We rent small plant to builders and landscapers, who want something to replace barrows and pallet trucks on soft ground.
We need a radio-controlled tracked flatbed carrier, 300 a year. Hirers treat our units roughly and hose them down afterwards.

1. It carries 500 kg on a 1200 x 800 mm deck. The load is centred, either spread as on a pallet or standing on four equally loaded feet.
2. The deck's top is no more than 450 mm above the ground.
3. It passes a 900 mm gate, fits a goods lift 1400 mm deep, and weighs no more than 270 kg empty.
4. It has at least 80 mm of ground clearance between the tracks. A kerb met square touches the tracks before the bodywork. Steering with one end up on a kerb, fully laden, bends nothing.
5. With full payload it runs at 2 to 3 km/h on the level, turns on the spot on concrete, and climbs short 20 degree ramps with the load's centre up to 250 mm above the deck.
6. The supply is 48 V and the rated drive power 2 kW in total, to suit our chargers and test bench. It does three hours of mixed work on a charge.
7. It holds itself on that ramp with the power off. A stop button on the machine works without software. Loss of radio stops it within a second.
8. It takes the 150 x 60 x 42 rubber track (width, pitch, links) that we stock. Our fitters can change one with hand tools.
9. Fuses can be reached with the deck in place. A dead carrier can be pushed on the level after work with hand tools.
10. Rain, mud and a hose without high pressure do no harm to the electrics.
11. The maker is a general engineering shop for sheet, tube, machining, welding, painting, plastics and woodwork. It buys in castings, forgings, mouldings, rubber, gears, heat treatment, plating, circuit boards and catalogue parts.

The designer's answer:

**What the ramp and the turn ask for**

I add up the empty mass by groups: deck 37, body 33, track frames 27, wheels and forks 41, tracks 22, gearmotors 24, batteries 50, electrics 5, about 240 kg. The aim is 210 kg, but I size the drives for 740 kg laden, or 7260 N.

An eight-tooth sprocket on the 60 mm pitch has a pitch radius of 76.4 mm. On 20 degrees, gravity asks 7260 x 0.342 / 2 x 0.0764 = 95 N m a side. Rolling drag of a tenth of the weight brings that to about 121 N m. For a turn on the spot, with friction of 0.9 and 639 mm of ground contact, each track needs 0.9 x 7260 x 0.639 / 4 / 0.626 = 1670 N. With drag that is about 155 N m, so the turn sets the peak.

A 1 kW motor at 3000 rpm gives 3.2 N m. Through 36:1 at 92% that is 105 N m rated, and 190 N m at the controller's 45 A limit. Both hard cases lie between the two, so they are short-time work. The speed is 3000 / 36 x 0.48 m = 40 m/min, or 2.4 km/h.

**Two drives side by side don't fit across**

One motor with steering clutches can't run the tracks in opposite directions, so each track gets its own drive. In-line units laid end to end across the body would need 2 x (103 gearbox + 145 motor + 37 brake) = 570 mm. Even a carrier 900 mm wide leaves about 554 mm between its walls. A helical-bevel gearbox turns each motor lengthwise, and the whole carrier stays within the 800 mm deck.

The motor's tail carries a spring-applied 4 N m brake. It holds 4 x 36 = 144 N m at the sprocket against 95 on the ramp.

**Keeping the sprocket's pull off the gearbox**

At peak the track pulls 190 / 0.0764 = 2490 N. With only the gearbox behind it, the sprocket would hang 108 mm beyond the hollow shaft, and a 25 mm shaft would see 175 MPa in bending. A cast housing, centred on the gearbox's spigot, therefore puts a 6206 bearing 42 mm from the sprocket, on a 30 mm journal. There the bending is 2490 x 42 / 2650 = 39 MPa. The shaft is 42CrMo4, keyed in the gearbox, with a hexagon for the hub. A lip seal runs on a stainless sleeve.

**The height is a stack of batteries**

From the ground up: 108 mm clear, 38 of cross member, 3 of floor, 4 of mat, 170 of battery, 29 of handle, 6 of air, 29 of deck tube and 3 of plate make 390 mm. Only the gearboxes need a deeper sump, and the walls' lower edges there stand 93 mm above the ground. The body's far corner is cut to 93 mm round the sprocket's axis, inside the tread's 95.

Sprung rollers would fit under 450 mm, but at walking pace the rubber track is enough, and springs and pivots are more for hirers to wear out. The price is a hard ride over stones.

**Rollers that go in as units**

Four bottom rollers and one top roller a side are 100 mm spools that straddle the track's guide horns. If an edge lifts the carrier onto one pair, a roller takes 3630 N. Its 17 mm C45 axle then sees 1815 x 24 / 482 = 90 MPa. Closed holes would mean threading an axle through the roller and loose spacers between the plates. Open slots let each roller be built on the bench and slid in, and the load keeps it there.

**Track tension, and a kerb under the idler**

An M16 nut pushes a trunnion and two flat arms along a guide on the shelf: 20 mm outward to tighten, 30 mm back to slacken. A spring would take up stones, but adds length and parts.

When the laden carrier steers with an idler on a kerb, I estimate 1.4 kN sideways, all on one arm. At full take-up the idler stands 178 mm beyond the guide: 1400 x 178 / 749 = 333 MPa in a 49.5 x 9.53 arm. S235 would bend. S355 has hardly any margin, and the kerb's upward push adds to this. The arms are therefore S355 and 12.7 mm thick, which gives 1400 x 178 / 1331 = 187 MPa for about 2 kg more.

**A deck that is also the lid**

A 6 mm plate alone weighs 45 kg, and over a rib's 328 mm strip it is a quarter as stiff as the rib. A 3 mm plate on 28.6 mm square tube makes a 37 kg deck. One foot brings 1.23 kN. In the middle of a rib, between bearing points 480 mm apart, that gives 88 MPa, and over a rib's end 107. On the near corner it gives 138 MPa in the side tube and about 182 in the near rib beside its outer boss, whose hole weakens it further. It about halves the tube's strength, too much for S235. A foot on a far corner, 158 mm outside the same hole in the far tube, gives 1230 x 158 / 1672 = 116 MPa there, which leaves no margin either. Flats of 25.4 x 12.7 mm, 150 mm long, therefore bridge the outer holes. They are welded to the outer sides of both tubes, where neither the seal nor a rail is in the way. With the holes taken off, tube and flat together have a section modulus of 2040 mm3. The side tube levers the near corner's foot up to 1.93 kN on the near rib, which gives 1930 x 168 / 2040 = 159 MPa at the hole and 1930 x 93 / 1672 = 107 past the flat's end. On the far corner it is 1230 x 168 / 2040 = 101 MPa. The middle holes have no flat, and the tube keeps 794 mm3 there. With feet on both corners of an end, the middle boss holds the tube down and sees half the outer moment: 1930 x 84 / 794 = 204 MPa in the near rib and 1230 x 84 / 794 = 130 in the far tube. The plate helps, but 204 is close to what S235 bears, and stones add jolts. A flat must bridge the near rib's middle hole too, for 1930 x 84 / 2040 = 79 MPa.

A separate lid would add height and another set of screws. Here the deck's closed tube frame squeezes a sponge strip on the body's rim, while bosses and lugs carry the load. Six M8 bolts go in from below, between the tracks.

**Power, stopping and leads**

Four 12 V 45 Ah sealed lead-acid blocks hold 2.16 kWh. Lithium would be lighter, but needs its own management circuit, and the mass limit has room for lead.

Current runs through an 80 A fuse, isolator and contactor to two controllers. The stop button's contact feeds the contactor coil, both brake coils and the controllers' key inputs, so pressing it needs no software. Motor leads are clipped to the battery clamp bars, and none crosses a moving joint. Hooded breathers and three drains air the body. There is no fan.

**Making 300 a year**

Flat and folded steel is laser-cut and bent, tube is sawn, and both are welded in jigs and painted. That needs no dedicated tooling for sheet. Rollers, idlers and housings are sand-cast ductile iron, turned where they fit: a 1.5 kg roller would otherwise start as 5.4 kg of bar. Shafts, axles and spacers are turned. Tracks, gearboxes, motors, brakes, bearings and electrics are bought.

**Putting it together and mending it**

The chassis is welded and painted first. Forks, idlers and rollers follow. Each drive unit is built on the bench, lowered in and pushed out through the wall. Then come hubs, sprockets, tracks, electrics, batteries and deck.

For a new track, the top roller lifts out and the tension nut runs back. The main fuse sits behind a hatch with four screws. With its six screws out, a sprocket idles on its hub.

**Against the brief**

1. Deck size: met, 1200 x 800 mm. Payload: to be tested; with the flats over the outer holes I reckon 159 MPa there for a foot on a near corner and 101 on a far one, but 204 at the near rib's middle hole with feet on both near corners, which leaves little margin until that hole has its flat. Small feet may dish the plate between ribs; the smallest foot it bears is to be worked out.
2. Deck height: met, 390 mm of 450.
3. Width and length: met, 800 mm for the 900 mm gate and 1222 mm at full take-up for the 1400 mm lift. Mass: about 240 kg of 270, to be weighed.
4. Clearance: met, 93 mm against 80. Kerb touches tracks first: by 2 mm at the lugs, but not for a sharp kerb, which may reach in between them to about 90 mm from the sprocket's axis, inside the body's 93. A larger sprocket or a smaller sump corner is to be worked out, then tested. Steering on a kerb: to be tested; at full take-up I reckon 187 MPa in one arm, before the kerb's upward push, which must be added to the sum first, for the guide as well.
5. Speed: met, 2.4 km/h. Ramp and turn: within peak torque; heating to be tested. Ramp with the load's centre 250 mm up: not met for a sudden stop downhill. The whole centre is then about 504 mm high and shifts 183 mm on the ramp, against 286 to the near rollers. A sudden stop downhill uses up most of the rest, and with rolling drag perhaps all of it, so that needs a test too. A start uphill at peak torque shifts it 504 x 4980 / 6820 = 368 mm, so the controllers must start gently. The bottom rollers must stand further apart; how far is to be worked out, together with the frames, cross members and track path that change with them, and each 10 mm adds 2 N m to the turn.
6. 48 V and 2 kW: met, with two 1 kW motors. Three hours: to be tested; they allow 2160 / 3 = 720 W, and laden running on the level takes 726 x 40 / 60 = 484 W before losses. Lead gives less at this rate, so the mix of work it lasts for is to be worked out.
7. Holding: met, 144 against 95 N m. Stop button: met, by its contact alone. Radio loss: to be tested.
8. Track size: met. Changing it: to be tried by fitters.
9. Fuses: met for those right behind the hatch; one 2 A fuse lies about 170 mm in, to be tried by hand. Pushing: to be tested; the brakes have no hand release, so twelve screws must come out.
10. Hosing: to be tested.

One more trade-off: batteries come out only with the deck off. One hazard stays open: a heavy load set down on the near or far edge alone can tip the carrier, on the near edge from about 240 x 286 / 314 = 219 kg. The brief has the load centred, and a label stuck on each end of the deck tells hirers to set it down in the middle, but the wider roller spacing must allow for this too.

The model that follows doesn't have the wider roller spacing, the near rib's middle flat or the sharp kerb's clearance yet, and that holds up its release. Next:
1. Space the rollers, then stop on the ramp and turn.
2. Steer on a kerb at full take-up.
3. Load both near corners at once, then both far ones.
4. Find what load on each edge tips the carrier.

design.py (build123d, millimetres) builds the pieces and their assembly, and ends with product, the parts list, where each made piece names the folder of its shop programs. Its other words: bodies: what moves as one, the first standing still; joins: how the copies of a body hold; joints: a tree, each at 0 in the pose drawn; stops: copies that meet at the end of a range; couples: gears, screws, belts and cables; followers: pushed along until they touch; rolls: how it runs on the floor; cables: drawn only; order: each copy with the way it comes from, and how far; show: about six seconds of the product at work; along: threaded on before the wire is fixed; beside: lies by the product; carries: the load of its use; yearly: how many are made in a year; spec: the ratings, loads, sizes and flows of such a product; drives: what moves each axis; tools: tool points with their payload. Part 1 of 3:

FILE: design.py
"""Radio-controlled tracked flatbed carrier: 48 V, two 1 kW track drives, 500 kg on a 1200 x 800 deck.

x runs across, y along and z up. The near end (-y) has the stop button and the idlers, the far end the drives.
"""

import math

from build123d import *


# Stock
THIN, SHEET, PLATE, FLAT, THICK = 1.9, 3.04, 4.76, 6.35, 12.7
BEND_R = 3.5
TUBE_WALL, TUBE_R, PLUG_DEPTH = 2, 3, 11
FIT_UP = 0.2  # gap between pieces that are welded
CUT_PLAY = 0.5  # on the diameter of a laser-cut hole, for its scatter and its paint
SLIP, PRESS = 0.02, 0.02  # on the diameter of a bearing seat: the middle of g6 and of N7
THREAD_LEAD, LEAD_IN, BREAK = 1.2, 0.8, 0.4  # chamfers: on a thread's tip, into a seat, on an edge
CLEAR = {3: 3.4, 4: 4.5, 6: 6.6, 8: 9, 12: 12.5, 16: 17}

# Standard parts
PITCHES = {3: 0.5, 4: 0.7, 6: 1, 8: 1.25, 10: 1.5, 12: 1.75, 16: 2}
ACROSS_FLATS = {8: 13, 12: 18, 16: 24}
BOLT_HEAD_H = {8: 5.3, 16: 10}
NUT_H = {12: 10.8, 16: 14.8}
CAP_HEADS = {4: (7, 3), 8: (13, 6), 10: (16, 8)}  # head, key
WASHERS = {8: (8.4, 16, 1.6), 12: (13, 24, 2.5), 16: (17, 30, 3)}
AXLE_WASHER, SHAFT_WASHER, DECK_WASHER = (13, 35, 5), (10.5, 28, 4), (8.4, 24, 2)
ROLLER_BEARING = (17, 40, 12, 24.4)  # 6203-2RS: bore, outside, width, inner ring's land
IDLER_BEARING = (20, 47, 14, 28.6)  # 6204-2RS
SHAFT_BEARING = (30, 62, 16, 40.3)  # 6206-2RS
CLINCH_D = 8.7

# Rubber track 150 x 60 x 42
TRACK_X, TRACK_W, TRACK_PITCH, LINKS = 313, 150, 60, 42
BELT, CORD, EDGE_T, EDGE_W = 14, 9, 7, 26  # the cords lie CORD above the running face
LUG_H, LUG_TOP, LUG_FOOT, LUG_WAVE = 14, 13, 25, 12
SIPE, SIPE_XS = 1.5, range(24, 57, 8)  # grooves across each lug's crown
HORN_X, HORN_H = 19, 20
POCKET_W, POCKET_DEPTH = 22, 13
PAD_H = 3

# Wheels
ROLLER_D, ROLLER_W, ROLLER_GAP = 100, 88, 58
ROLLER_WAIST, ROLLER_CORE = 51, 34
DISH_D, DISH_DEPTH, DRAFT, FLANK, CAST_R = 86, 8, 2, 5, 4
ROLLER_PITCH, FIRST_ROLLER_Y = 213, -286
ROLLER_Z = LUG_H + BELT + ROLLER_D / 2
ROLLER_YS = [FIRST_ROLLER_Y + k * ROLLER_PITCH for k in range(4)]
TOP_ROLLER_Y, TOP_ROLLER_Z = 4, 207
IDLER_Y, IDLER_Z, IDLER_D = -503, 176, 140
IDLER_RIM_W, IDLER_RIM_T, IDLER_WEB, IDLER_HUB_D, IDLER_HUB_W, IDLER_CORE = 20, 8, 8, 60, 48, 40
IDLER_HOLES, IDLER_HOLE_D, IDLER_HOLE_R = 5, 20, 46
SPROCKET_Y, SPROCKET_Z, TEETH = 494, 180, 8
ROOT_R = TEETH * TRACK_PITCH / math.tau - CORD
TOOTH_H, TOOTH_FOOT, TOOTH_TIP, TOOTH_R = 11, 26, 13, 4

# Track frames
FRAME_W, FRAME_NEAR, FRAME_FAR, FRAME_LOW, FRAME_TOP = 106, -345, 405, 59, 146
FRAME_GAP = FRAME_W - 2 * PLATE
NOTCH_W, NOTCH_TOP_W, NOTCH_H = 22, 12, 19
CROSS, CROSS_WALL, CROSS_L = 38.1, 2.5, 770
CROSS_YS = [y + ROLLER_PITCH / 2 for y in ROLLER_YS[:-1]]
SHELF_TAPER, SHELF_FAR, STRIP_FAR, STRIP_W = 45, 315, 420, 27
SHELF_TOP = FRAME_TOP + PLATE
SHELF_SLOTS, SHELF_SLOT_X, SHELF_SLOT_W = [(-248, 64), (-132, 56)], 41, 11  # middle, length
JAW_WINDOW, JAW_WINDOW_Y = (40, 66), -70  # room for the spanner's jaw under the tension nut
BRACKET_FOOT, BRACKET_HEAD, BRACKET_RISE = 66, 40, 14
AXLE_THREAD, AXLE_OUT, AXLE_SHORT = 12, 21, 1.5  # an axle's body ends AXLE_SHORT inside each plate
ROLLER_SLEEVE, IDLER_SLEEVE = (17.5, 22.225), (20.5, 25.4)  # bore, outside
DISH_FLOOR = ROLLER_W / 2 - DISH_DEPTH
ROLLER_SEAT, IDLER_SEAT = 32, 21  # from the middle to a bearing's outer face
ROLLER_STACK = 96  # over both spacers: half a millimetre under the gap between the plates, which the axle's nuts draw in
SEAT_FLOAT = 0.5  # a wheel's outer seat is this much deeper, so that the sleeve alone spaces the bearings
SHIELD_GAP, SHIELD_T, SPACER_NOSE, SPACER_BODY = 0.5, 2.5, 1, 27  # each spacer's rim runs in the mouth of the seat as a dirt shield
SLOT_FLARE = 2

# Tensioners
GUIDE, GUIDE_WALL, GUIDE_L = 50.8, 2.5, 183
CAP_W, CAP_L, CAP_SET_BACK = 80, 175, 4
FORK_GAP, ARM_H, ARM_STEP, TRUNNION_Y = 52, 49.5, 6, -105
ARM_T = THICK  # one arm alone bears the idler's side load when the carrier steers on a kerb
FORK_W = FORK_GAP + 2 * ARM_T
TAKE_UP, SLACKEN = 20, 30  # travel from the set place
TRUNNION_D, TRUNNION_THREAD, TRUNNION_STUD, STUD_PLAIN = 31.75, 12, 32, 11  # each stud is plain where the arm bears
TENSION_SPACER_L = 12
SEAT_W, SEAT_DEPTH = 24, 2.5  # the flat on the trunnion that the nut's spacer bears on
TENSION_THREAD, TENSION_L = 16, 150
SCREW_LUG = GUIDE - 2 * (GUIDE_WALL + FIT_UP)
SCREW_LUG_Y, SEAT_Y = TRUNNION_Y - TRUNNION_D / 2 - TAKE_UP - NUT_H[TENSION_THREAD], TRUNNION_Y + TRUNNION_D / 2 - SEAT_DEPTH
GUIDE_Y, GUIDE_Z = FRAME_NEAR + GUIDE_L / 2, SHELF_TOP + GUIDE / 2

# Deck
DECK_W, DECK_L, DECK_TOP, DECK_TUBE, DECK_CORNER = 800, 1200, 390, 28.575, 2
DECK_UNDER = DECK_TOP - SHEET - DECK_TUBE
RIB_PITCH, RIB_L, RAIL_WALL = 328, DECK_W - 2 * DECK_TUBE - FIT_UP, 1.5
VENT_D, VENT_PLACE = 4, 1 / 8  # of a tube's length, from its middle
FAR_TUBE_Y, RAIL_L = (DECK_L - DECK_TUBE) / 2, RIB_PITCH - DECK_TUBE - FIT_UP
RIB_YS = [FAR_TUBE_Y - k * RIB_PITCH for k in (3, 2, 1)]
DECK_BOLT_XS, DECK_BOLT_YS = (-218, 0, 218), (RIB_YS[0], FAR_TUBE_Y)  # between the tracks and beyond the body's ends
BOSS_D, BOSS_H, BOSS_HOLE, PLUG_WELD_D = 19.05, 30, 19.5, 12
SEAL_GAP = BOSS_H - DECK_TUBE + TUBE_WALL  # bosses and lugs stand this far below the tubes, and bear on the body's rim
DECK_SEAL_W, DECK_SEAL_T, BOLT_SLOT = 25, 5, (15, 10)
LEDGE, LUG_PLAY, DECK_LUG_W, DECK_LUG_NOSE = 13, 2, 30, 22  # the rim reaches LEDGE inside the tubes
DECK_STRAP, WARNING_LABEL = (150, 25.4, THICK), (240, 20, 0.5)

# Body
BODY_X, BODY_NEAR, BODY_LOW = 230, -378, 163
BODY_FAR, SUMP_Z, SKIRT, FLANGE_W = 570, 100, 7, 38
FACET_R, CORNER_R = 90, 93  # from the sprocket's axis to the pan's and the walls' far corner: both stay inside the tread
WALL_IN, RIM_TOP = BODY_X - SHEET, DECK_UNDER - SEAL_GAP
RAIL_X = WALL_IN + LEDGE + DECK_TUBE / 2
RIM_YS = (DECK_BOLT_YS[0] + DECK_TUBE / 2 + LEDGE, DECK_BOLT_YS[1] - DECK_TUBE / 2 - LEDGE)  # the inner edges of both rim bars
FLANGE_NEAR, FLANGE_FAR = RIM_YS[0] + FIT_UP, RIM_YS[1] - FIT_UP
WALL_BEND_Y, PANEL_TOP = BODY_NEAR + SHEET + BEND_R, RIM_TOP - SHEET - BEND_R
PANEL_W, PANEL_Y, FLOOR_NEAR = 280, BODY_NEAR - 1.5, -374
RAMP_YS = (-280, 285, 390)  # where the floor turns
FLOOR_TOP = FRAME_TOP + SHEET
SUMP_MID, FAR_MID, FACET_LEG = SUMP_Z + SHEET / 2, BODY_FAR - SHEET / 2, (FACET_R - SHEET / 2) * math.sqrt(2)
FLOOR_LINE = [(PANEL_Y + SHEET / 2, PANEL_TOP), (PANEL_Y + SHEET / 2, BODY_LOW + SKIRT + SHEET / 2),
              (RAMP_YS[0], FRAME_TOP + SHEET / 2), (RAMP_YS[1], FRAME_TOP + SHEET / 2), (RAMP_YS[2], SUMP_MID),
              (SPROCKET_Y + FACET_LEG - (SPROCKET_Z - SUMP_MID), SUMP_MID), (FAR_MID, SPROCKET_Z - FACET_LEG + FAR_MID - SPROCKET_Y),
              (FAR_MID, PANEL_TOP)]  # the sheet's middle
NEAR_SLOPE = math.atan2(FLOOR_LINE[1][1] - FLOOR_LINE[2][1], FLOOR_LINE[2][0] - FLOOR_LINE[1][0])
FLOOR_SHOULDER = (FLOOR_NEAR, FLOOR_LINE[2][1] + (RAMP_YS[0] - FLOOR_NEAR) * math.tan(NEAR_SLOPE))  # where it narrows to the end panel
HATCH_W, HATCH_LOW, HATCH_TOP, HATCH_LAP = 244, 190, 332, 20
HATCH_SCREWS = [(k * (HATCH_W - HATCH_LAP) / 6, HATCH_TOP - HATCH_LAP / 2) for k in (-3, -1, 1, 3)]
WINDOW_W, WINDOW_H, WINDOW_R = HATCH_W - 2 * HATCH_LAP, HATCH_TOP - HATCH_LOW - 2 * HATCH_LAP, 8
WINDOW_Z = (HATCH_LOW + HATCH_TOP) / 2
HATCH_SEAL_W, HATCH_SEAL_T, HATCH_GAP = 18, 3, 2
HOOK_W, HOOK_LEG, HOOK_BITE, HOOK_ANGLE = 150, 20, 6, 30
HOOK_REACH = (HATCH_GAP + SHEET) / math.sin(math.radians(HOOK_ANGLE))  # along its slope, to the sill's inner edge
DRAIN_D, DRAINS = 10, [(0, -225), (0, 200), (0, 500)]
STOP_AT, STOP_THREAD, MUSHROOM_D, STOP_STROKE = (-174, 212), 22, 40, 4
GAUGE_AT, GAUGE_THREAD, GAUGE_D = (186, 288), 52, 66
ISOLATOR_AT, ISOLATOR_THREAD = (-180, 316), 42
SOCKET_AT, SOCKET_THREAD = (-60, 300), 24
ANTENNA_AT, ANTENNA_THREAD = (60, 300), 12
BREATHERS_AT, BREATHER_THREAD = [(-150, 312), (150, 312)], 40
FAR_HOLES = [(SOCKET_AT, SOCKET_THREAD), (ANTENNA_AT, ANTENNA_THREAD), *[(at, BREATHER_THREAD) for at in BREATHERS_AT]]

# Helical-bevel gearbox with the size 063 output face: bore 25 H7, spigot 80, four M8 on a 95 circle
RATIO, INPUT_RISE, RATED_TORQUE, PEAK_TORQUE = 36, 63, 105, 190
GEARBOX_W, GEARBOX_R, GEARBOX_CORNER, GEARBOX_FACE_D, GEARBOX_INPUT = 103, 70, 36, 110, 100
SPIGOT_D, SPIGOT_H, FACE_PCD, FACE_TAP = 80, 3, 95, 14
HOLLOW_D, HOLLOW_L, WHEEL_D, WHEEL_W, PINION_D = 40, 112, 103, 28, 22
MOTOR_PLATE_REACH, HEAD_POCKET = 70, 14  # from the shaft toward the near end, and upward
HOUSING_D, HOUSING_FLANGE_D, HOUSING_FLANGE_T, HOUSING_L, HOUSING_CORE, HOUSING_RECESS = 74, 118, 13, 77, 55, 3.5
GASKET_T = 0.5  # the screws squeeze it by a tenth
HOUSING_X = WALL_IN - THICK - GASKET_T
GEARBOX_X = HOUSING_X - HOUSING_FLANGE_T - GEARBOX_W / 2

# 110 frame brushless motor: spigot 95, four M8 on a 130 circle, shaft 19; size 06 brake
MOTOR_SQUARE, MOTOR_FLANGE, MOTOR_D, MOTOR_L, MOTOR_SPIGOT, MOTOR_PCD = 110, 12, 106, 145, 95, 130
MOTOR_SHAFT, MOTOR_NOSE, MOTOR_TAIL, TAIL_FLAT, ROTOR_D, ROTOR_L, MOTOR_RPM = 19, 40, 14, 6, 60, 84, 3000
MOTOR_Y, MOTOR_Z = SPROCKET_Y - GEARBOX_INPUT, SPROCKET_Z + INPUT_RISE
MOTOR_BOX, MOTOR_BOX_TOP, MOTOR_TERMINALS, PHASE_PITCH = 105, 76, 12, 16
BRAKE_D, BRAKE_H, BRAKE_PCD, BRAKE_PLUG, DISC_D, DISC_T = 87, 37, 72, 10, 60, 7
MOTOR_KEY, GEAR_KEY = (6, 6, 28), (8, 7, 90)  # DIN 6885 A: wide, high, long
KEY_FIT = 0.03  # h9
KEY_SEAT = {6: 3.5, 8: 4}  # depth in the shaft
KEY_WAY = {6: 2.8, 8: 3.3}  # depth in the hub

# Drive shaft and its bearing: places from the middle of the carrier outward
SHAFT_D, COLLAR_D, SHAFT_SHORT = 25, 36, 2  # an end screw draws the collar against the gearbox's hollow shaft
END_THREAD, END_TAP, END_DRILL = 10, 22, (8.5, 30)  # DIN 332
JOURNAL_D, HEX_FLATS, HEX_PLAY, HEX_BLANK_D, HEX_LEAD = SHAFT_BEARING[0], 25.4, 0.05, 29, 2.5
HOLLOW_IN, COLLAR_IN = GEARBOX_X - HOLLOW_L / 2, GEARBOX_X + HOLLOW_L / 2
SHAFT_IN = HOLLOW_IN + SHAFT_SHORT
BEARING_IN, HUB_IN, HUB_OUT, SHAFT_OUT = 263, 292, 329, 351
BEARING_OUT = BEARING_IN + SHAFT_BEARING[2]
SEAT_IN, SEAT_OUT = BEARING_IN - SEAT_FLOAT, BEARING_OUT + SEAT_FLOAT  # the gearbox locates the shaft, and the 6206's outer ring floats
HEX_IN, SHAFT_STEP = HUB_IN - 1, HUB_OUT - 1
GEAR_KEY_X = (SHAFT_IN + COLLAR_IN) / 2
CIRCLIP_T, GROOVE_W, GROOVE_D = 2, 2.15, 65  # DIN 472 62 x 2
SEAL_BORE, SEAL_W, SEAL_IN = 40, 7, 283
HUB_D, HUB_FLANGE_D, HUB_FLANGE_T, HUB_PCD, HUB_SCREWS = 44, 82, 12, 64, 6
HUB_FACE = TRACK_X - THICK / 2

# Batteries and electrics
BATTERY_L, BATTERY_W, BATTERY_H, BATTERY_GAP, BATTERY_Y = 223, 120, 170, 0.5, 32
TERMINAL_X, TERMINAL_Y, TERMINAL_D, TERMINAL_H, POLE_RISE = 85, 38, 14, 5, 6
HANDLE_X, HANDLE_L, HANDLE_H, HANDLE_BAR = 50, 92, 29, (10, 6)
BOOT_BORE, BOOT_WALL, BOOT_H, BOOT_SNOUT = 13.5, 2.5, 14, 20
MAT_T, PAD_R, PAD_L = 4, 6, 60
BATTERY_X, BATTERY_TOP = (BATTERY_L + BATTERY_GAP) / 2, FLOOR_TOP + MAT_T + BATTERY_H
POST_D, POST_H, POST_TAP = 15.875, 30, 20
CLAMP, CLAMP_WALL, CLAMP_L = 19.05, 1.5, 298
BATTERY_ROOM, BUFFER = 4, (15, 25)  # to the posts, whose rubber buffers take up the batteries' scatter
CLAMP_SCREW_Y = BATTERY_W + BATTERY_GAP / 2 + BATTERY_ROOM + POST_D / 2
CLIP_D, CLIP_WALL, CLIP_W, CLIP_TAB, CLIP_REACH = 16, 2.5, 20, 2, 21
TRAY_W, TRAY_L, TRAY_Y = 444, 234, -235
TRAY_POSTS = [(side * 208, y) for side in (-1, 1) for y in (-262, -134)]
TRAY_Z = FLOOR_TOP + POST_H
TRAY_TOP = TRAY_Z + PLATE
EAR_T = 4
CONTROLLER_AT, CONTROLLER_SIZE, CONTROLLER_HOLES = [(-120, -215), (120, -215)], (90, 170, 44), (72, 156)
CONTACTOR_AT, CONTACTOR_H, CONTACTOR_HOLES = (0, -165), 58, 60
FUSE_AT, FUSE_H, FUSE_HOLES, FUSE_STUDS = (-38, -336), 22, 96, (30, 0, -30)  # right behind the hatch; battery, 10 A branch, 80 A
CONTROL_FUSES_AT, CONTROL_FUSE_HOLES, CONTROL_FUSE_STUDS = [(56, -336), (0, -207)], 58, (8, -8)  # for the board's supply and the precharge; in, out
RECEIVER_AT, RECEIVER_H, RECEIVER_HOLES = (184, -198), 15, 58
STUD_H, SOCKET_H = 8, 5
BOARD_W, BOARD_L, BOARD_T, BOARD_AT, BOARD_HOLE, BOARD_HOLES = 116, 88, 1.6, (0, -268), 3.2, (106, 78)
STANDOFF_D, STANDOFF_L = 4.2, 14
BOARD_Z = TRAY_Z + STANDOFF_L
PLUG_PITCH = 3.96  # JST VH, latching, for 0.33 to 0.83 mm2
PLUGS = {"supply": (-40, -37), "stop": (-20, -37), "gauge": (16, -37), "receiver": (37, -37), "left brake": (-40, 37),
         "contactor": (-27, 37), "right brake": (-14, 37), "left control": (18, 37), "right control": (37, 37)}
POWER_D, PHASE_D, CHARGE_D, WIRE_D, CORES_D = 7, 5, 2.8, 2.2, 4.5  # 10, 6, 1.5 and 0.75 mm2; sheathed cores of 0.33 mm2

# Transmitter
RADIO_AT, RADIO_TURN = (-745, -560), 25
RADIO_W, RADIO_H, RADIO_T, RADIO_SHOULDER, RADIO_FOOT = 184, 176, 48, 158, 2
GIMBAL_X, GIMBAL_Z, GIMBAL_D, DISPLAY_Z, RECESS, RELIEF = 56, 110, 58, 35, 3, 1.5
SWITCH_PANEL = [(36, 166), (41, 147), (81, 146), (76, 155), (58, 162)]
TRIM_PANEL = [(23, 69), (66, 69), (70, 77), (27, 77)]

SIDES = (-1, 1)
UP = (Align.CENTER, Align.CENTER, Align.MIN)
DOWN = (Align.CENTER, Align.CENTER, Align.MAX)


def ring_of(pcd, count, start=0):
    """Points on a bolt circle."""
    angles = [math.radians(start + 360 * k / count) for k in range(count)]
    return [(pcd / 2 * math.cos(a), pcd / 2 * math.sin(a)) for a in angles]


def corners_of(size, at=(0, 0)):
    """The four corners of a rectangular hole pattern."""
    return [(at[0] + i * size[0] / 2, at[1] + j * size[1] / 2) for i in SIDES for j in SIDES]


def rims(part, radius):
    """The circular edges of that radius."""
    return part.edges().filter_by(GeomType.CIRCLE).filter_by(lambda e: abs(e.radius - radius) < 0.001)


def ends(edges):
    """The lowest and the highest of them."""
    levels = edges.group_by(Axis.Z)
    return levels[0] + levels[-1]


def nearest(sketch, points):
    """The sketch's corners at those points."""
    return [sketch.vertices().sort_by_distance(p)[0] for p in points]


FACE_HOLES, MOTOR_HOLES, BRAKE_HOLES = ring_of(FACE_PCD, 4, 45), ring_of(MOTOR_PCD, 4, 45), ring_of(BRAKE_PCD, 3, -90)
HUB_HOLES, WALL_SCREWS = ring_of(HUB_PCD, HUB_SCREWS, 30), ring_of(FACE_PCD, 4)
BOARD_FIXING = [*corners_of(BOARD_HOLES), *[(0, end * BOARD_HOLES[1] / 2) for end in SIDES]]
BOARD_SCREWS = [(BOARD_AT[0] + x, BOARD_AT[1] + y) for x, y in BOARD_FIXING]
TRAY_SCREWS = [*[p for at in CONTROLLER_AT for p in corners_of(CONTROLLER_HOLES, at)],
               *[(CONTACTOR_AT[0] + s * CONTACTOR_HOLES / 2, CONTACTOR_AT[1]) for s in SIDES],
               *[(FUSE_AT[0] + s * FUSE_HOLES / 2, FUSE_AT[1]) for s in SIDES],
               *[(x + s * CONTROL_FUSE_HOLES / 2, y) for x, y in CONTROL_FUSES_AT for s in SIDES],
               *[(RECEIVER_AT[0], RECEIVER_AT[1] + s * RECEIVER_HOLES / 2) for s in SIDES]]
CLAMP_SCREWS = corners_of((2 * BATTERY_X, 2 * CLAMP_SCREW_Y), (0, BATTERY_Y))


# ---------------------------------------------------------------- Track

# The wheels that the loop turns on, clockwise from the sprocket: y, z, running radius
LOOP = [(SPROCKET_Y, SPROCKET_Z, ROOT_R), (ROLLER_YS[-1], ROLLER_Z, ROLLER_D / 2), (ROLLER_YS[0], ROLLER_Z, ROLLER_D / 2),
        (IDLER_Y, IDLER_Z, IDLER_D / 2), (TOP_ROLLER_Y, TOP_ROLLER_Z, ROLLER_D / 2)]


def leaving(k):
    """The angle at which the track leaves wheel k."""
    (y0, z0, r0), (y1, z1, r1) = LOOP[k % len(LOOP)], LOOP[(k + 1) % len(LOOP)]
    return math.atan2(z1 - z0, y1 - y0) + math.acos((r0 - r1) / math.hypot(y1 - y0, z1 - z0))


def wrap(k):
    """The angle over which the track lies on wheel k."""
    return (leaving(k - 1) - leaving(k)) % math.tau


def on_wheel(k, angle, out=0):
    y, z, r = LOOP[k % len(LOOP)]
    return Vector(y + (r + out) * math.cos(angle), z + (r + out) * math.sin(angle))


def loop_line(out):
    """The loop, that far outside the running face."""
    with BuildLine() as line:
        for k in range(len(LOOP)):
            ThreePointArc(*[on_wheel(k, leaving(k) + part * wrap(k), out) for part in (1, 0.5, 0)])
            Line(on_wheel(k, leaving(k), out), on_wheel(k + 1, leaving(k), out))
    return line.wire()


def station(along):
    """The place on the running face that far along the cords: X across, Z outward."""
    for k, (_, _, r) in enumerate(LOOP):
        arc, run = wrap(k) * (r + CORD), on_wheel(k + 1, leaving(k)) - on_wheel(k, leaving(k))
        if along <= arc + run.length:
            angle = leaving(k - 1) - min(along, arc) / (r + CORD)
            spot = on_wheel(k, angle) + run.normalized() * max(along - arc, 0)
            return Plane((0, spot.X, spot.Y), (1, 0, 0), (0, math.cos(angle), math.sin(angle))).location
        along -= arc + run.length


def tapered_block(foot, top, z0, z1):
    with BuildPart() as block:
        for size, z in ((foot, z0), (top, z1)):
            with BuildSketch(Plane.XY.offset(z)):
                Rectangle(*size)
        loft(ruled=True)
    return block.part


def tread_lug(side):
    """One wavy lug, from the middle pad out to the edge."""
    wave = [k * LUG_WAVE / 2 for k in (-1, -1, 1, 1)]
    with BuildPart() as lug:
        for z, width, xs in ((BELT - 4, LUG_FOOT, (12.5, 28, 46, 74.5)), (BELT + LUG_H, LUG_TOP, (16, 28, 46, 63))):
            with BuildSketch(Plane.XY.offset(z)):
                Polygon(*[(side * x, y - width / 2) for x, y in zip(xs, wave)],
                        *[(side * x, y + width / 2) for x, y in zip(xs[::-1], wave[::-1])], align=None)
        loft(ruled=True)
        with Locations(*[(side * x, 0, BELT + LUG_H) for x in SIPE_XS]):
            Box(SIPE, 2 * LUG_FOOT, SIPE, align=DOWN, mode=Mode.SUBTRACT)
    return lug.part


def make_track():
    """Staggered lugs outside; two rows of guide horns and the sprocket's pockets inside."""
    link = loop_line(CORD).length / LINKS
    features = [(tread_lug(-1), 0.25), (tread_lug(1), 0.75),
                (tapered_block((POCKET_W + 2, 44), (POCKET_W, 36), BELT - 4, BELT + PAD_H), 0),
                *[(Pos(side * HORN_X) * tapered_block((15, 26), (9, 12), 3, -HORN_H), 0.5) for side in SIDES]]
    pocket = tapered_block((POCKET_W, 34), (POCKET_W, 22), -4, POCKET_DEPTH)
    running_face = Face(loop_line(BELT), [loop_line(0)])
    inner_length = loop_line(0).length
    with BuildPart() as track:
        with BuildSketch(Plane.YZ):
            add(running_face)
        extrude(amount=TRACK_W / 2, both=True)
        for flank in track.faces().filter_by(Axis.X):
            flank = track.faces().filter_by(Axis.X).sort_by_distance(flank.center())[0]
            inner = min(flank.wires(), key=lambda w: abs(w.length - inner_length))
            chamfer(inner.edges(), BELT - EDGE_T, EDGE_W, reference=flank)
        for feature, phase in features:
            with Locations(*[station((k + phase) * link) for k in range(LINKS)]):
                add(feature)
        with Locations(*[station(k * link) for k in range(LINKS)]):
            add(pocket, mode=Mode.SUBTRACT)
        split(bisect_by=Plane.XY)  # the ground flattens the lugs that roll onto it
    return track.part


# ---------------------------------------------------------------- Deck

def square_tube(size, wall, length):
    """Along Z, about its middle."""
    with BuildPart() as tube:
        with BuildSketch():
            RectangleRounded(size, size, TUBE_R)
            RectangleRounded(size - 2 * wall, size - 2 * wall, TUBE_R - wall, mode=Mode.SUBTRACT)
        extrude(amount=length / 2, both=True)
    return tube.part


def deck_tube(length, mitred=False, bosses=(), wall=TUBE_WALL):
    """A vent in its underside lets the air out in welding. A boss goes in from below, stops on the top wall and is plug-welded through it."""
    blank = square_tube(DECK_TUBE, wall, length)
    with BuildPart() as tube:
        add(blank)
        if mitred:
            for end in SIDES:
                split(bisect_by=Plane((0, 0, end * (length - DECK_TUBE) / 2), z_dir=(1, 0, -end)))
        with Locations(Plane.XZ.offset(DECK_TUBE / 2)):
            with Locations((0, length * VENT_PLACE)):
                Hole(VENT_D / 2, 2 * wall)
            for x in bosses:
                with Locations((0, x)):
                    CounterBoreHole(PLUG_WELD_D / 2, BOSS_HOLE / 2, 2 * wall, DECK_TUBE)
    return tube.part


def make_deck_plate():
    with BuildPart() as plate:
        with BuildSketch():
            RectangleRounded(DECK_W, DECK_L, DECK_CORNER)
        extrude(amount=SHEET)
    return plate.part


def make_deck_side_tube():
    return deck_tube(DECK_L, mitred=True)


def make_deck_end_tube():
    return deck_tube(DECK_W, mitred=True)


def make_deck_far_tube():
    return deck_tube(DECK_W, mitred=True, bosses=DECK_BOLT_XS)


def make_deck_rib():
    return deck_tube(RIB_L)


def make_deck_near_rib():
    return deck_tube(RIB_L, bosses=DECK_BOLT_XS)


def make_deck_rail():
    """Closes the space between two ribs, over a wall's flange"""
    return deck_tube(RAIL_L, wall=RAIL_WALL)


def make_deck_boss():
    return tapped_post(BOSS_D, BOSS_H)


def make_deck_strap():
    """Welded to the outer side of a bossed tube, it bridges the hole for an outer boss"""
    with BuildPart() as strap:
        Box(*DECK_STRAP, align=UP)
    return strap.part


def make_warning_label():
    """Tells hirers at each end of the deck to set loads down in the middle"""
    with BuildPart() as label:
        Box(*WARNING_LABEL, align=UP)
    return label.part


def make_deck_lug():
    """Welded edge-on inside a tube: its shoulder at y = 0 bears on the rim, and its nose leads the deck into place"""
    flank, top = LEDGE + LUG_PLAY, SEAL_GAP + DECK_TUBE - TUBE_R
    with BuildPart() as lug:
        with BuildSketch() as outline:
            Polygon((0, 0), (flank, 0), (flank, -FLAT), (flank + FLAT, -DECK_LUG_NOSE), (DECK_LUG_W, -DECK_LUG_NOSE), (DECK_LUG_W, top), (0, top), align=None)
            fillet(outline.vertices().group_by(Axis.X)[-1], 4)
        extrude(amount=FLAT)
    return lug.part


def seal_frame(size, width, thickness, holes, hole_d):
    """Four lengths of sponge strip, butted at the corners and punched for the screws"""
    with BuildPart() as seal:
        with BuildSketch():
            Rectangle(size[0] + width, size[1] + width)
            Rectangle(size[0] - width, size[1] - width, mode=Mode.SUBTRACT)
            with Locations(*holes):
                Circle(hole_d / 2, mode=Mode.SUBTRACT)
        extrude(amount=thickness)
    return seal.part


def make_deck_seal():
    """Stuck on the body's rim; the deck's tubes squeeze it by a third."""
    span = DECK_BOLT_YS[1] - DECK_BOLT_YS[0]
    return seal_frame((2 * RAIL_X, span), DECK_SEAL_W, DECK_SEAL_T, [(x, end * span / 2) for x in DECK_BOLT_XS for end in SIDES], BOSS_HOLE)


# ---------------------------------------------------------------- Body

def folded(middle):
    """The section of a sheet that is bent along this middle line."""
    points = [Vector(p) for p in middle]
    runs = [(b - a).normalized() for a, b in zip(points, points[1:])]
    normals = [Vector(-run.Y, run.X) for run in runs]
    mitres = [(a + b) * (SHEET / 2 / (1 + a.dot(b))) for a, b in zip([normals[0], *normals], [*normals, normals[-1]])]
    turns = [math.copysign(1, a.cross(b).Z) for a, b in zip(runs, runs[1:])]
    with BuildSketch() as section:
        with BuildLine():
            Polyline(*[p + m for p, m in zip(points, mitres)], *[p - m for p, m in zip(points[::-1], mitres[::-1])], close=True)
        make_face()
        for way, radius in ((1, BEND_R), (-1, BEND_R + SHEET)):
            fillet(nearest(section, [p + m * way * t for p, m, t in zip(points[1:], mitres[1:], turns)]), radius)
    return section.sketch


def wall_web():
    """The flat of a side wall between its bends, in y and z, notched over the cross members."""
    with BuildSketch() as corner:
        with Locations((SPROCKET_Y, SPROCKET_Z)):
            Circle(CORNER_R)
            Rectangle(BODY_FAR + SKIRT - SPROCKET_Y, SPROCKET_Z - SUMP_Z + SKIRT, align=(Align.MIN, Align.MAX), mode=Mode.INTERSECT)
    with BuildSketch() as web:
        Polygon((WALL_BEND_Y, BODY_LOW), (WALL_BEND_Y + BEND_R, BODY_LOW), (RAMP_YS[0], FRAME_TOP - SKIRT), (RAMP_YS[1], FRAME_TOP - SKIRT),
                (RAMP_YS[2], SUMP_Z - SKIRT), (SPROCKET_Y, SUMP_Z - SKIRT), (BODY_FAR + SKIRT, SPROCKET_Z), (BODY_FAR + SKIRT, PANEL_TOP),
                (WALL_BEND_Y, PANEL_TOP), align=None)
        add(corner.sketch)
        with Locations(*[(y, FRAME_TOP - CROSS / 2) for y in CROSS_YS]):
            Rectangle(CROSS + 2 * FIT_UP, CROSS, mode=Mode.SUBTRACT)
        with Locations((SPROCKET_Y, SPROCKET_Z)):
            Circle(HOUSING_D / 2 + FIT_UP, mode=Mode.SUBTRACT)
            with Locations(*WALL_SCREWS):
                Circle(CLEAR[8] / 2, mode=Mode.SUBTRACT)
    return web.sketch


# Holes in each wall's end flange: from the middle, height, diameter
FLANGE_HOLES = {side: [(abs(x), z, d + CUT_PLAY) for (x, z), d in
                       ((STOP_AT, STOP_THREAD), (ISOLATOR_AT, ISOLATOR_THREAD), (GAUGE_AT, GAUGE_THREAD)) if x * side > 0] for side in SIDES}


def side_wall(side):
    """The top flange is bent outward for the deck and its seal, the end flange inward to the end panel."""
    mid = BODY_X - SHEET / 2
    web = wall_web()
    top = folded([(mid, PANEL_TOP - 1), (mid, RIM_TOP - SHEET / 2), (BODY_X + FLANGE_W, RIM_TOP - SHEET / 2)])
    end = folded([(mid, WALL_BEND_Y + 1), (mid, BODY_NEAR + SHEET / 2), (PANEL_W / 2 + FIT_UP, BODY_NEAR + SHEET / 2)])
    with BuildPart() as wall:
        with BuildSketch(Plane.YZ.offset(WALL_IN)):
            add(web)
        extrude(amount=SHEET)
        with BuildSketch(Plane.XZ.offset(-FLANGE_NEAR)):
            add(top)
        extrude(amount=FLANGE_FAR - FLANGE_NEAR, dir=(0, 1, 0))
        with BuildSketch(Plane.XY.offset(BODY_LOW)):
            add(end)
        extrude(amount=PANEL_TOP - BODY_LOW, dir=(0, 0, 1))
        with BuildSketch(Plane.XZ.offset(-BODY_NEAR)):
            for x, z, d in FLANGE_HOLES[side]:
                with Locations((x, z)):
                    Circle(d / 2)
        extrude(amount=-SHEET, mode=Mode.SUBTRACT)
        if side < 0:
            mirror(about=Plane.YZ, mode=Mode.REPLACE)
    return wall.part


def make_left_wall():
    return side_wall(-1)


def make_right_wall():
    return side_wall(1)


def make_floor_pan():
    """End panel, floor, gearbox sump and far wall in one sheet."""
    section = folded(FLOOR_LINE)
    with BuildPart() as pan:
        with BuildSketch(Plane.YZ):
            add(section)
        extrude(amount=WALL_IN - FIT_UP / 2, both=True)
        with Locations(Pos(0, *FLOOR_SHOULDER) * Rot(-math.degrees(NEAR_SLOPE), 0, 0)):
            with Locations(*[(side * (PANEL_W + BODY_X) / 2, 0) for side in SIDES]):
                Box(BODY_X, BODY_X, 2 * DECK_TOP, align=(Align.CENTER, Align.MAX, Align.CENTER), mode=Mode.SUBTRACT)
            with Locations(*[Pos(side * (WALL_IN - FIT_UP / 2)) * Rot(0, 0, 45) for side in SIDES]):
                Box(BEND_R, BEND_R, 2 * SHEET, mode=Mode.SUBTRACT)  # clears the bend of each wall's end flange
        with BuildSketch(Plane.XZ.offset(-PANEL_Y)):
            with Locations((0, WINDOW_Z)):
                RectangleRounded(WINDOW_W, WINDOW_H, WINDOW_R)
            with Locations(*HATCH_SCREWS):
                Circle(CLINCH_D / 2)
        extrude(amount=-SHEET, mode=Mode.SUBTRACT)
        with BuildSketch(Plane.XZ.offset(-BODY_FAR)):
            for at, d in FAR_HOLES:
                with Locations(at):
                    Circle((d + CUT_PLAY) / 2)
        extrude(amount=SHEET, mode=Mode.SUBTRACT)
        with Locations(*DRAINS):
            Hole(DRAIN_D / 2)
    return pan.part


def make_rim_bar():
    """Welded on an end wall, flush with the flanges. Its slots take up the scatter of both weldments"""
    with BuildPart() as bar:
        with BuildSketch() as outline:
            with Locations((0, -LEDGE / 2)):
                Rectangle(2 * (BODY_X + FLANGE_W), DECK_TUBE + LEDGE)
            fillet(outline.vertices().group_by(Axis.Y)[-1], 2)
            with Locations(*[(x, 0) for x in DECK_BOLT_XS]):
                SlotOverall(*BOLT_SLOT, rotation=90, mode=Mode.SUBTRACT)
        extrude(amount=FLAT)
    return bar.part


def make_hatch():
    """Covers the window to the fuses and the board."""
    with BuildPart() as hatch:
        with BuildSketch():
            with Locations((0, WINDOW_Z)):
                RectangleRounded(HATCH_W, HATCH_TOP - HATCH_LOW, 2)
            with Locations(*HATCH_SCREWS):
                Circle(CLEAR[6] / 2, mode=Mode.SUBTRACT)
        extrude(amount=THIN)
    return hatch.part


HOOK_TURN = math.radians(HOOK_ANGLE)
HOOK_KNEE = SHEET / 2 * math.tan(HOOK_TURN / 2)  # the sheet's middle turns this far above its face's corner
HOOK_SLOPE = HOOK_REACH + HOOK_BITE - HOOK_KNEE
HOOK_Z = WINDOW_Z - WINDOW_H / 2 + HOOK_REACH * math.cos(HOOK_TURN) + HOOK_KNEE


def make_hatch_hook():
    """Welded behind the hatch, it wedges over the sill and draws the lower edge onto the seal"""
    section = folded([(-HOOK_LEG, SHEET / 2), (0, SHEET / 2), (HOOK_SLOPE * math.cos(HOOK_TURN), SHEET / 2 + HOOK_SLOPE * math.sin(HOOK_TURN))])
    with BuildPart() as hook:
        with BuildSketch(Plane.YZ):
            add(section)
        extrude(amount=HOOK_W / 2, both=True)
    return hook.part


def make_hatch_seal():
    """Stuck on the hatch's back, and squeezed by a third."""
    return seal_frame((HATCH_W - HATCH_LAP, HATCH_TOP - HATCH_LOW - HATCH_LAP), HATCH_SEAL_W, HATCH_SEAL_T, [(x, z - WINDOW_Z) for x, z in HATCH_SCREWS], CLEAR[6])


def make_motor_plate():
    """Carries the drive unit into the side wall, the floor and the far wall. The heads of the gearbox's screws lie in its pockets and clock the unit"""
    reach, far, low = MOTOR_PLATE_REACH, BODY_FAR - SHEET - FIT_UP - SPROCKET_Y, SUMP_Z + SHEET - SPROCKET_Z
    leg = (FACET_R - SHEET - FIT_UP) * math.sqrt(2)
    facet = [(leg + low, low), (far, far - leg)]
    with BuildPart() as plate:
        with BuildSketch() as outline:
            Polygon((-reach, low), *facet, (far, reach), (-reach, reach), align=None)
            fillet(nearest(outline, [(-reach, reach), *facet]), 12)
            Circle(HOUSING_D / 2 + FIT_UP, mode=Mode.SUBTRACT)
        extrude(amount=THICK)
        with Locations(*WALL_SCREWS):
            Hole(CLEAR[8] / 2)
        with Locations(*FACE_HOLES):
            Hole(HEAD_POCKET / 2)
    return plate.part


def tapped_post(d, height):
    """Tapped M8 from the top, and welded at its foot"""
    with BuildPart() as post:
        Cylinder(d / 2, height, align=UP)
        chamfer(post.edges().group_by(Axis.Z)[-1], BREAK)
        with Locations((0, 0, height)):
            Hole(8 / 2, POST_TAP)
        Cylinder((8 - 1.2) / 2, height, align=UP, mode=Mode.SUBTRACT)
    return post.part


def make_post():
    """For the controller plate and the battery clamps."""
    return tapped_post(POST_D, POST_H)


# ---------------------------------------------------------------- Track frames and tensioners

def make_cross_member():
    return square_tube(CROSS, CROSS_WALL, CROSS_L)


def make_side_plate():
    """Each roller slides up into an open slot, on its axle; the load keeps it at the top."""
    slot = ROLLER_BEARING[0] + CUT_PLAY
    with BuildPart() as plate:
        with BuildSketch() as outline:
            with Locations((FRAME_NEAR, FRAME_LOW)):
                Rectangle(FRAME_FAR - FRAME_NEAR, FRAME_TOP - FRAME_LOW, align=Align.MIN)
            fillet(outline.vertices().group_by(Axis.Y)[0], 3)
            with Locations(*[(y, FRAME_TOP - CROSS / 2) for y in CROSS_YS]):
                Rectangle(CROSS + 2 * FIT_UP, CROSS, mode=Mode.SUBTRACT)
            with Locations(*[(y, FRAME_LOW) for y in CROSS_YS]):
                Polygon((-NOTCH_W / 2, 0), (NOTCH_W / 2, 0), (NOTCH_TOP_W / 2, NOTCH_H), (-NOTCH_TOP_W / 2, NOTCH_H), align=None, mode=Mode.SUBTRACT)
            fillet(nearest(outline, [(y + s * NOTCH_TOP_W / 2, FRAME_LOW + NOTCH_H) for y in CROSS_YS for s in SIDES]), 3)
            with Locations(*[(y, FRAME_LOW) for y in ROLLER_YS]):
                SlotCenterToCenter(2 * (ROLLER_Z - FRAME_LOW), slot, rotation=90, mode=Mode.SUBTRACT)
            chamfer(nearest(outline, [(y + s * slot / 2, FRAME_LOW) for y in ROLLER_YS for s in SIDES]), SLOT_FLARE)
        extrude(amount=PLATE)
    return plate.part


def make_shelf():
    """The track frame's top, cut back before the sprocket; turned over for the left side."""
    inner, outer = BODY_X - TRACK_X, TRACK_W / 2
    outline_points = [(inner, FRAME_NEAR), (FRAME_W / 2, FRAME_NEAR), (outer, FRAME_NEAR + SHELF_TAPER), (outer, STRIP_FAR),
                      (outer - STRIP_W, STRIP_FAR), (outer - STRIP_W, SHELF_FAR), (inner, SHELF_FAR)]
    with BuildPart() as shelf:
        with BuildSketch() as outline:
            Polygon(*outline_points, align=None)
            fillet(nearest(outline, outline_points[2:6]), 3)
            for y, length in SHELF_SLOTS:
                with Locations((SHELF_SLOT_X, y)):
                    SlotOverall(length, SHELF_SLOT_W, rotation=90, mode=Mode.SUBTRACT)
            with Locations((0, JAW_WINDOW_Y)):
                RectangleRounded(*JAW_WINDOW, 8, mode=Mode.SUBTRACT)
        extrude(amount=PLATE)
    return shelf.part


def make_top_roller_bracket():
    """Open at the top, so that the roller drops in with its nuts on."""
    foot, slot = SHELF_TOP - TOP_ROLLER_Z, ROLLER_BEARING[0] + CUT_PLAY
    with BuildPart() as bracket:
        with BuildSketch() as outline:
            Polygon((-BRACKET_FOOT / 2, foot), (BRACKET_FOOT / 2, foot), (BRACKET_HEAD / 2, BRACKET_RISE), (-BRACKET_HEAD / 2, BRACKET_RISE), align=None)
            fillet(outline.vertices().group_by(Axis.Y)[-1], 10)
            with Locations((0, BRACKET_RISE)):
                SlotCenterToCenter(2 * BRACKET_RISE, slot, rotation=90, mode=Mode.SUBTRACT)
        extrude(amount=PLATE)
    return bracket.part


def make_fork_guide():
    return square_tube(GUIDE, GUIDE_WALL, GUIDE_L)


def make_guide_cap():
    """Overhangs the fork arms and keeps them down; welded to the guide across both ends and through its slot."""
    with BuildPart() as cap:
        with BuildSketch():
            RectangleRounded(CAP_W, CAP_L, 1)
            SlotOverall(CAP_L * 3 / 4, 18, rotation=90, mode=Mode.SUBTRACT)
        extrude(amount=FLAT)
    return cap.part


def make_screw_lug():
    """Welded all round into the guide's far end, it anchors the tension bolt"""
    with BuildPart() as lug:
        with BuildSketch():
            RectangleRounded(SCREW_LUG, SCREW_LUG, 2)
            Circle(CLEAR[TENSION_THREAD] / 2, mode=Mode.SUBTRACT)
        extrude(amount=THICK)
    return lug.part


def make_fork_arm():
    """The step on its top edge meets the guide cap when the track is fully slack."""
    span, step = TRUNNION_Y - IDLER_Y, FRAME_NEAR + CAP_SET_BACK - SLACKEN - IDLER_Y
    with BuildPart() as arm:
        with BuildSketch():
            with Locations((span / 2, 0)):
                SlotCenterToCenter(span, ARM_H)
            Polygon((step / 4, ARM_H / 2), (step, ARM_H / 2), (step, ARM_H / 2 + ARM_STEP), (step / 2, ARM_H / 2 + ARM_STEP), align=None)
            Circle((IDLER_BEARING[0] + CUT_PLAY) / 2, mode=Mode.SUBTRACT)
            with Locations((span, 0)):
                Circle(CLEAR[TRUNNION_THREAD] / 2, mode=Mode.SUBTRACT)
        extrude(amount=ARM_T)
    return arm.part


def make_trunnion():
    """Slides on the tension bolt, with an M12 stud for each arm."""
    with BuildPart() as trunnion:
        Cylinder(TRUNNION_D / 2, FORK_GAP)
        Cylinder(TRUNNION_THREAD / 2, FORK_GAP + 2 * TRUNNION_STUD)
        chamfer(rims(trunnion, TRUNNION_D / 2), BREAK)
        chamfer(ends(trunnion.edges()), THREAD_LEAD)
        with Locations(Plane.YZ.offset(TRUNNION_D / 2)):
            Box(TRUNNION_D, SEAT_W, SEAT_DEPTH, align=DOWN, mode=Mode.SUBTRACT)
            Hole(CLEAR[TENSION_THREAD] / 2)
    return trunnion.part


# ---------------------------------------------------------------- Rollers and idlers

def roller_casting(stock=0):
    """The spool without its hollow; stock is added to the treads and the ends."""
    r, end = ROLLER_D / 2 + stock, ROLLER_W / 2 + stock
    waist, inside = ROLLER_WAIST / 2, ROLLER_GAP / 2
    flank = inside + FLANK * stock / (ROLLER_D / 2 - waist)
    half = [(waist, inside - FLANK), (r, flank), (r, end - stock / 2), (DISH_D / 2, end), (0, end)]
    with BuildPart() as spool:
        with BuildSketch(Plane.XZ) as profile:
            Polygon(*[(x, -z) for x, z in half[::-1]], *half, align=None)
            fillet(nearest(profile, [(waist, s * (inside - FLANK)) for s in SIDES]), CAST_R)
        revolve(axis=Axis.Z)
    return spool.part

def roller_core(beyond=0):
    """The cored bore with a dish at each end, which may run on beyond the ends."""
    end, floor = ROLLER_W / 2, DISH_D / 2 - DRAFT
    half = [(ROLLER_CORE / 2, DISH_FLOOR), (floor, DISH_FLOOR), (DISH_D / 2, end), (DISH_D / 2, end + beyond + 1), (0, end + beyond + 1)]
    with BuildPart() as core:
        with BuildSketch(Plane.XZ) as profile:
            Polygon(*[(r, -z) for r, z in half[::-1]], *half, align=None)
            fillet(nearest(profile, [(floor, s * DISH_FLOOR) for s in SIDES]), CAST_R)
        revolve(axis=Axis.Z)
    return core.part


def seat_depths(bearing, mouth, face):
    """From the mouths to the shoulders of a wheel's inner (-1) and outer (1) seat."""
    return {end: mouth - face + bearing[2] + SEAT_FLOAT * (end > 0) for end in SIDES}


ROLLER_SEATS, IDLER_SEATS = seat_depths(ROLLER_BEARING, DISH_FLOOR, ROLLER_SEAT), seat_depths(IDLER_BEARING, IDLER_HUB_W / 2, IDLER_SEAT)


def bearing_seats(bearing, mouth, depths):
    """A wheel's two press seats for the outer rings, with their lead-ins."""
    r = (bearing[1] - PRESS) / 2
    with BuildPart() as seats:
        with BuildSketch(Plane.XZ):
            for end, depth in depths.items():
                half = [(0, mouth - depth), (r, mouth - depth), (r, mouth - LEAD_IN), (r + LEAD_IN, mouth), (0, mouth)]
                Polygon(*[(x, end * z) for x, z in half[::end]], align=None)
        revolve(axis=Axis.Z)
    return seats.part


def make_roller():
    """Its two treads run either side of the track's guide horns."""
    spool, core, seats = roller_casting(), roller_core(), bearing_seats(ROLLER_BEARING, DISH_FLOOR, ROLLER_SEATS)
    with BuildPart() as roller:
        add(spool)
        chamfer(ends(rims(roller, ROLLER_D / 2)), LEAD_IN)
        add(core, mode=Mode.SUBTRACT)
        add(seats, mode=Mode.SUBTRACT)
    return roller.part


def idler_casting(stock=0):
    """Hub, web and rim, drafted from the middle; stock is added to the tread and the hub's ends."""
    hub, rim, tread = IDLER_HUB_D / 2, IDLER_D / 2 - IDLER_RIM_T, IDLER_D / 2 + stock
    half = [(0, IDLER_HUB_W / 2 + stock), (hub, IDLER_HUB_W / 2 + stock), (hub + DRAFT / 2, IDLER_WEB / 2), (rim - DRAFT / 4, IDLER_WEB / 2),
            (rim, IDLER_RIM_W / 2), (tread, IDLER_RIM_W / 2)]
    crown = [(tread + stock / 4, 0)] if stock else []
    with BuildPart() as wheel:
        with BuildSketch(Plane.XZ) as profile:
            Polygon(*[(r, -z) for r, z in half], *crown, *half[::-1], align=None)
            fillet(nearest(profile, [(r, s * z) for r, z in half[2:4] for s in SIDES]), CAST_R - 1)
        revolve(axis=Axis.Z)
        with PolarLocations(IDLER_HOLE_R, IDLER_HOLES):
            for turn in (0, 180):
                Cone(IDLER_HOLE_D / 2, IDLER_HOLE_D / 2 + DRAFT / 4, IDLER_WEB, rotation=(turn, 0, 0), align=UP, mode=Mode.SUBTRACT)
    return wheel.part


def make_idler():
    """Its tread runs between the guide horns."""
    wheel, seats = idler_casting(), bearing_seats(IDLER_BEARING, IDLER_HUB_W / 2, IDLER_SEATS)
    with BuildPart() as idler:
        add(wheel)
        Hole(IDLER_CORE / 2)
        add(seats, mode=Mode.SUBTRACT)
    return idler.part


def axle(d, across):
    """A slip fit in the bearings, threaded M12 at both ends."""
    with BuildPart() as pin:
        Cylinder((d - SLIP) / 2, across - 2 * AXLE_SHORT)
        chamfer(ends(pin.edges()), BREAK)
        Cylinder(AXLE_THREAD / 2, across + 2 * AXLE_OUT)
        chamfer(ends(pin.edges()), THREAD_LEAD)
    return pin.part


def make_roller_axle():
    return axle(ROLLER_BEARING[0], FRAME_W)


def make_idler_axle():
    return axle(IDLER_BEARING[0], FORK_W)


def ring(bore, outside, length):
    with BuildPart() as bush:
        Cylinder(outside / 2, length, align=UP)
        Hole(bore / 2)
    return bush.part


# Distance tubes: bore, outside, length
SPACERS = {"Roller sleeve": (*ROLLER_SLEEVE, 2 * (ROLLER_SEAT - ROLLER_BEARING[2])),
           "Idler sleeve": (*IDLER_SLEEVE, 2 * (IDLER_SEAT - IDLER_BEARING[2])),
           "Tension spacer": (*ROLLER_SLEEVE, TENSION_SPACER_L),
           "Seal sleeve": (JOURNAL_D + 0.1, SEAL_BORE, HUB_IN - BEARING_OUT)}
# Spacers beside the inner rings: bore, nose, shield, body, length
SHIELDS = {"Roller spacer": (*ROLLER_SLEEVE, ROLLER_BEARING[1] - 2 * SHIELD_GAP, SPACER_BODY, ROLLER_STACK / 2 - ROLLER_SEAT),
           "Idler spacer": (*IDLER_SLEEVE, IDLER_BEARING[1] - 2 * SHIELD_GAP, SPACER_BODY + 6, FORK_GAP / 2 - IDLER_SEAT)}


def spacer(bore, outside, length):
    with BuildPart() as tube:
        Cylinder(outside / 2, length, align=UP)
        Hole(bore / 2)
        chamfer(rims(tube, outside / 2).group_by(Axis.Z)[-1], BREAK)
    return tube.part


def shield_spacer(bore, nose, shield, body, length):
    """The nose bears on the inner ring alone, the shield covers the bearing's seal, and the chamfered body leads in between the plates."""
    with BuildPart() as collar:
        Cylinder(nose / 2, SPACER_NOSE, align=UP)
        with Locations((0, 0, SPACER_NOSE)):
            Cylinder(shield / 2, SHIELD_T, align=UP)
            Cylinder(body / 2, length - SPACER_NOSE, align=UP)
        chamfer(collar.edges().group_by(Axis.Z)[-1], LEAD_IN)
        Hole(bore / 2)
    return collar.part


def make_roller_sleeve():
    return spacer(*SPACERS["Roller sleeve"])


def make_roller_spacer():
    return shield_spacer(*SHIELDS["Roller spacer"])


def make_idler_sleeve():
    return spacer(*SPACERS["Idler sleeve"])


def make_idler_spacer():
    return shield_spacer(*SHIELDS["Idler spacer"])


def make_tension_spacer():
    return spacer(*SPACERS["Tension spacer"])


def make_seal_sleeve():
    return spacer(*SPACERS["Seal sleeve"])


# ---------------------------------------------------------------- Drive line

def keyed_bore(d, key):
    """The section of a hub's bore, its keyway toward +X."""
    with BuildSketch() as bore:
        Circle(d / 2)
        Rectangle(d / 2 + KEY_WAY[key[0]], key[0], align=(Align.MIN, Align.CENTER))
    return bore.sketch


def key_plane(d, key, z):
    """The floor of a key's seat in a shaft along Z."""
    return Plane((d / 2 - KEY_SEAT[key[0]], 0, z), (0, 0, 1), (1, 0, 0))


def make_drive_shaft():
    """Keyed in the gearbox, with a 1 inch hexagon for the hub; z counts from the middle of the carrier."""
    steps = [(SHAFT_D - SLIP, SHAFT_IN, COLLAR_IN), (COLLAR_D, COLLAR_IN, BEARING_IN), (JOURNAL_D + PRESS / 2, BEARING_IN, BEARING_OUT),
             (JOURNAL_D - SLIP, BEARING_OUT, HEX_IN), (HEX_BLANK_D, HEX_IN, SHAFT_STEP), (AXLE_THREAD, SHAFT_STEP, SHAFT_OUT)]
    with BuildPart() as shaft:
        for d, start, end in steps:
            with Locations((0, 0, start)):
                Cylinder(d / 2, end - start, align=UP)
        chamfer(shaft.edges().group_by(Axis.Z)[0], LEAD_IN)
        chamfer(rims(shaft, (JOURNAL_D - SLIP) / 2).group_by(Axis.Z)[-1], BREAK)
        chamfer(rims(shaft, HEX_BLANK_D / 2).group_by(Axis.Z)[-1], HEX_LEAD)
        chamfer(shaft.edges().group_by(Axis.Z)[-1], THREAD_LEAD)
        with BuildSketch(Plane.XY.offset(HEX_IN)):
            Circle(COLLAR_D / 2)
            RegularPolygon((HEX_FLATS - HEX_PLAY) / 2, 6, major_radius=False, mode=Mode.SUBTRACT)
        extrude(amount=SHAFT_STEP - HEX_IN, mode=Mode.SUBTRACT)
        with BuildSketch(key_plane(SHAFT_D, GEAR_KEY, GEAR_KEY_X)):
            SlotOverall(GEAR_KEY[2], GEAR_KEY[0])
        extrude(amount=GEAR_KEY[1], mode=Mode.SUBTRACT)
        with Locations(Plane((0, 0, SHAFT_IN), z_dir=(0, 0, -1))):
            CounterBoreHole(END_DRILL[0] / 2, END_THREAD / 2, END_TAP, END_DRILL[1])
    return shaft.part


def housing_casting(stock=0):
    """Flange and barrel, with stock on what is turned; the flange's seat on the motor plate is z = 0."""
    lean, back = stock / 4, -HOUSING_FLANGE_T - stock
    flange, barrel = HOUSING_FLANGE_D / 2 + stock, HOUSING_D / 2 + stock
    neck, crown = (barrel + 3 * lean, stock), [(flange + lean, -HOUSING_FLANGE_T)] if stock else []
    with BuildPart() as housing:
        with BuildSketch(Plane.XZ) as profile:
            Polygon((0, back), (flange, back), *crown, (flange, stock), neck, (barrel, HOUSING_L + stock), (0, HOUSING_L + stock), align=None)
            fillet(nearest(profile, [neck]), CAST_R if stock else BREAK)
        revolve(axis=Axis.Z)
    return housing.part


def make_bearing_housing():
    """Centred on the gearbox's spigot and screwed to its face, it holds a 6206 in line with the hollow shaft, close behind the sprocket,
    with a circlip and a 40 x 62 x 7 lip seal. Its barrel goes out through the wall."""
    casting = housing_casting()
    with BuildPart() as housing:
        add(casting)
        Hole(HOUSING_CORE / 2)
        with Locations((0, 0, HOUSING_L)):
            Hole(SHAFT_BEARING[1] / 2, HOUSING_X + HOUSING_L - SEAT_IN)
        with Locations((0, 0, -HOUSING_FLANGE_T)):
            Cylinder(SPIGOT_D / 2, HOUSING_RECESS, align=UP, mode=Mode.SUBTRACT)
        chamfer([rims(housing, d / 2).group_by(Axis.Z)[-1][0] for d in (SHAFT_BEARING[1], HOUSING_D)], LEAD_IN)
        chamfer(rims(housing, SPIGOT_D / 2).group_by(Axis.Z)[0], BREAK)
        with Locations((0, 0, SEAT_OUT - HOUSING_X)):
            Cylinder(GROOVE_D / 2, GROOVE_W, align=UP, mode=Mode.SUBTRACT)
        with Locations(*FACE_HOLES):
            Hole(CLEAR[8] / 2)
        with Locations(*WALL_SCREWS):
            Hole(8 / 2)
    return housing.part


def make_housing_gasket():
    """Oiled gasket paper: it bears the screws' full preload."""
    with BuildPart() as gasket:
        with BuildSketch():
            Circle(HOUSING_FLANGE_D / 2)
            Circle((HOUSING_D + 1) / 2, mode=Mode.SUBTRACT)
            with Locations(*WALL_SCREWS):
                Circle(CLEAR[8] / 2, mode=Mode.SUBTRACT)
            with Locations(*FACE_HOLES):
                Circle(HEAD_POCKET / 2, mode=Mode.SUBTRACT)
        extrude(amount=GASKET_T)
    return gasket.part


def make_sprocket_hub():
    """The sprocket's seat is z = 0. With its six screws out the sprocket idles on the long pilot, and a dead carrier can be pushed on the level."""
    with BuildPart() as hub:
        with Locations((0, 0, HUB_IN - HUB_FACE)):
            Cylinder(HUB_D / 2, HUB_OUT - HUB_IN, align=UP)
        chamfer(hub.edges().group_by(Axis.Z)[-1], LEAD_IN)
        Cylinder(HUB_FLANGE_D / 2, HUB_FLANGE_T, align=DOWN)
        with BuildSketch():
            RegularPolygon(HEX_FLATS / 2, 6, major_radius=False)
            with Locations(*HUB_HOLES):
                Circle(8 / 2)
        extrude(amount=HUB_OUT - HUB_IN, both=True, mode=Mode.SUBTRACT)
    return hub.part


def make_sprocket():
    """Eight teeth for the track's 60 mm pitch."""
    foot = math.sqrt(ROOT_R ** 2 - (TOOTH_FOOT / 2) ** 2)
    with BuildPart() as sprocket:
        with BuildSketch() as outline:
            Circle(ROOT_R, align=Align.CENTER)
            with PolarLocations(0, TEETH):
                Polygon((foot, -TOOTH_FOOT / 2), (ROOT_R + TOOTH_H, -TOOTH_TIP / 2), (ROOT_R + TOOTH_H, TOOTH_TIP / 2), (foot, TOOTH_FOOT / 2), align=None)
            fillet(outline.vertices(), TOOTH_R)
            Circle((HUB_D + CUT_PLAY) / 2, mode=Mode.SUBTRACT)
        extrude(amount=THICK)
        with Locations(*HUB_HOLES):
            Hole(CLEAR[8] / 2)
    return sprocket.part


# ---------------------------------------------------------------- Battery fixing and controller plate

def make_battery_mat():
    with BuildPart() as mat:
        with BuildSketch():
            RectangleRounded(2 * BATTERY_L, 2 * BATTERY_W, PAD_R)
        extrude(amount=MAT_T)
    return mat.part
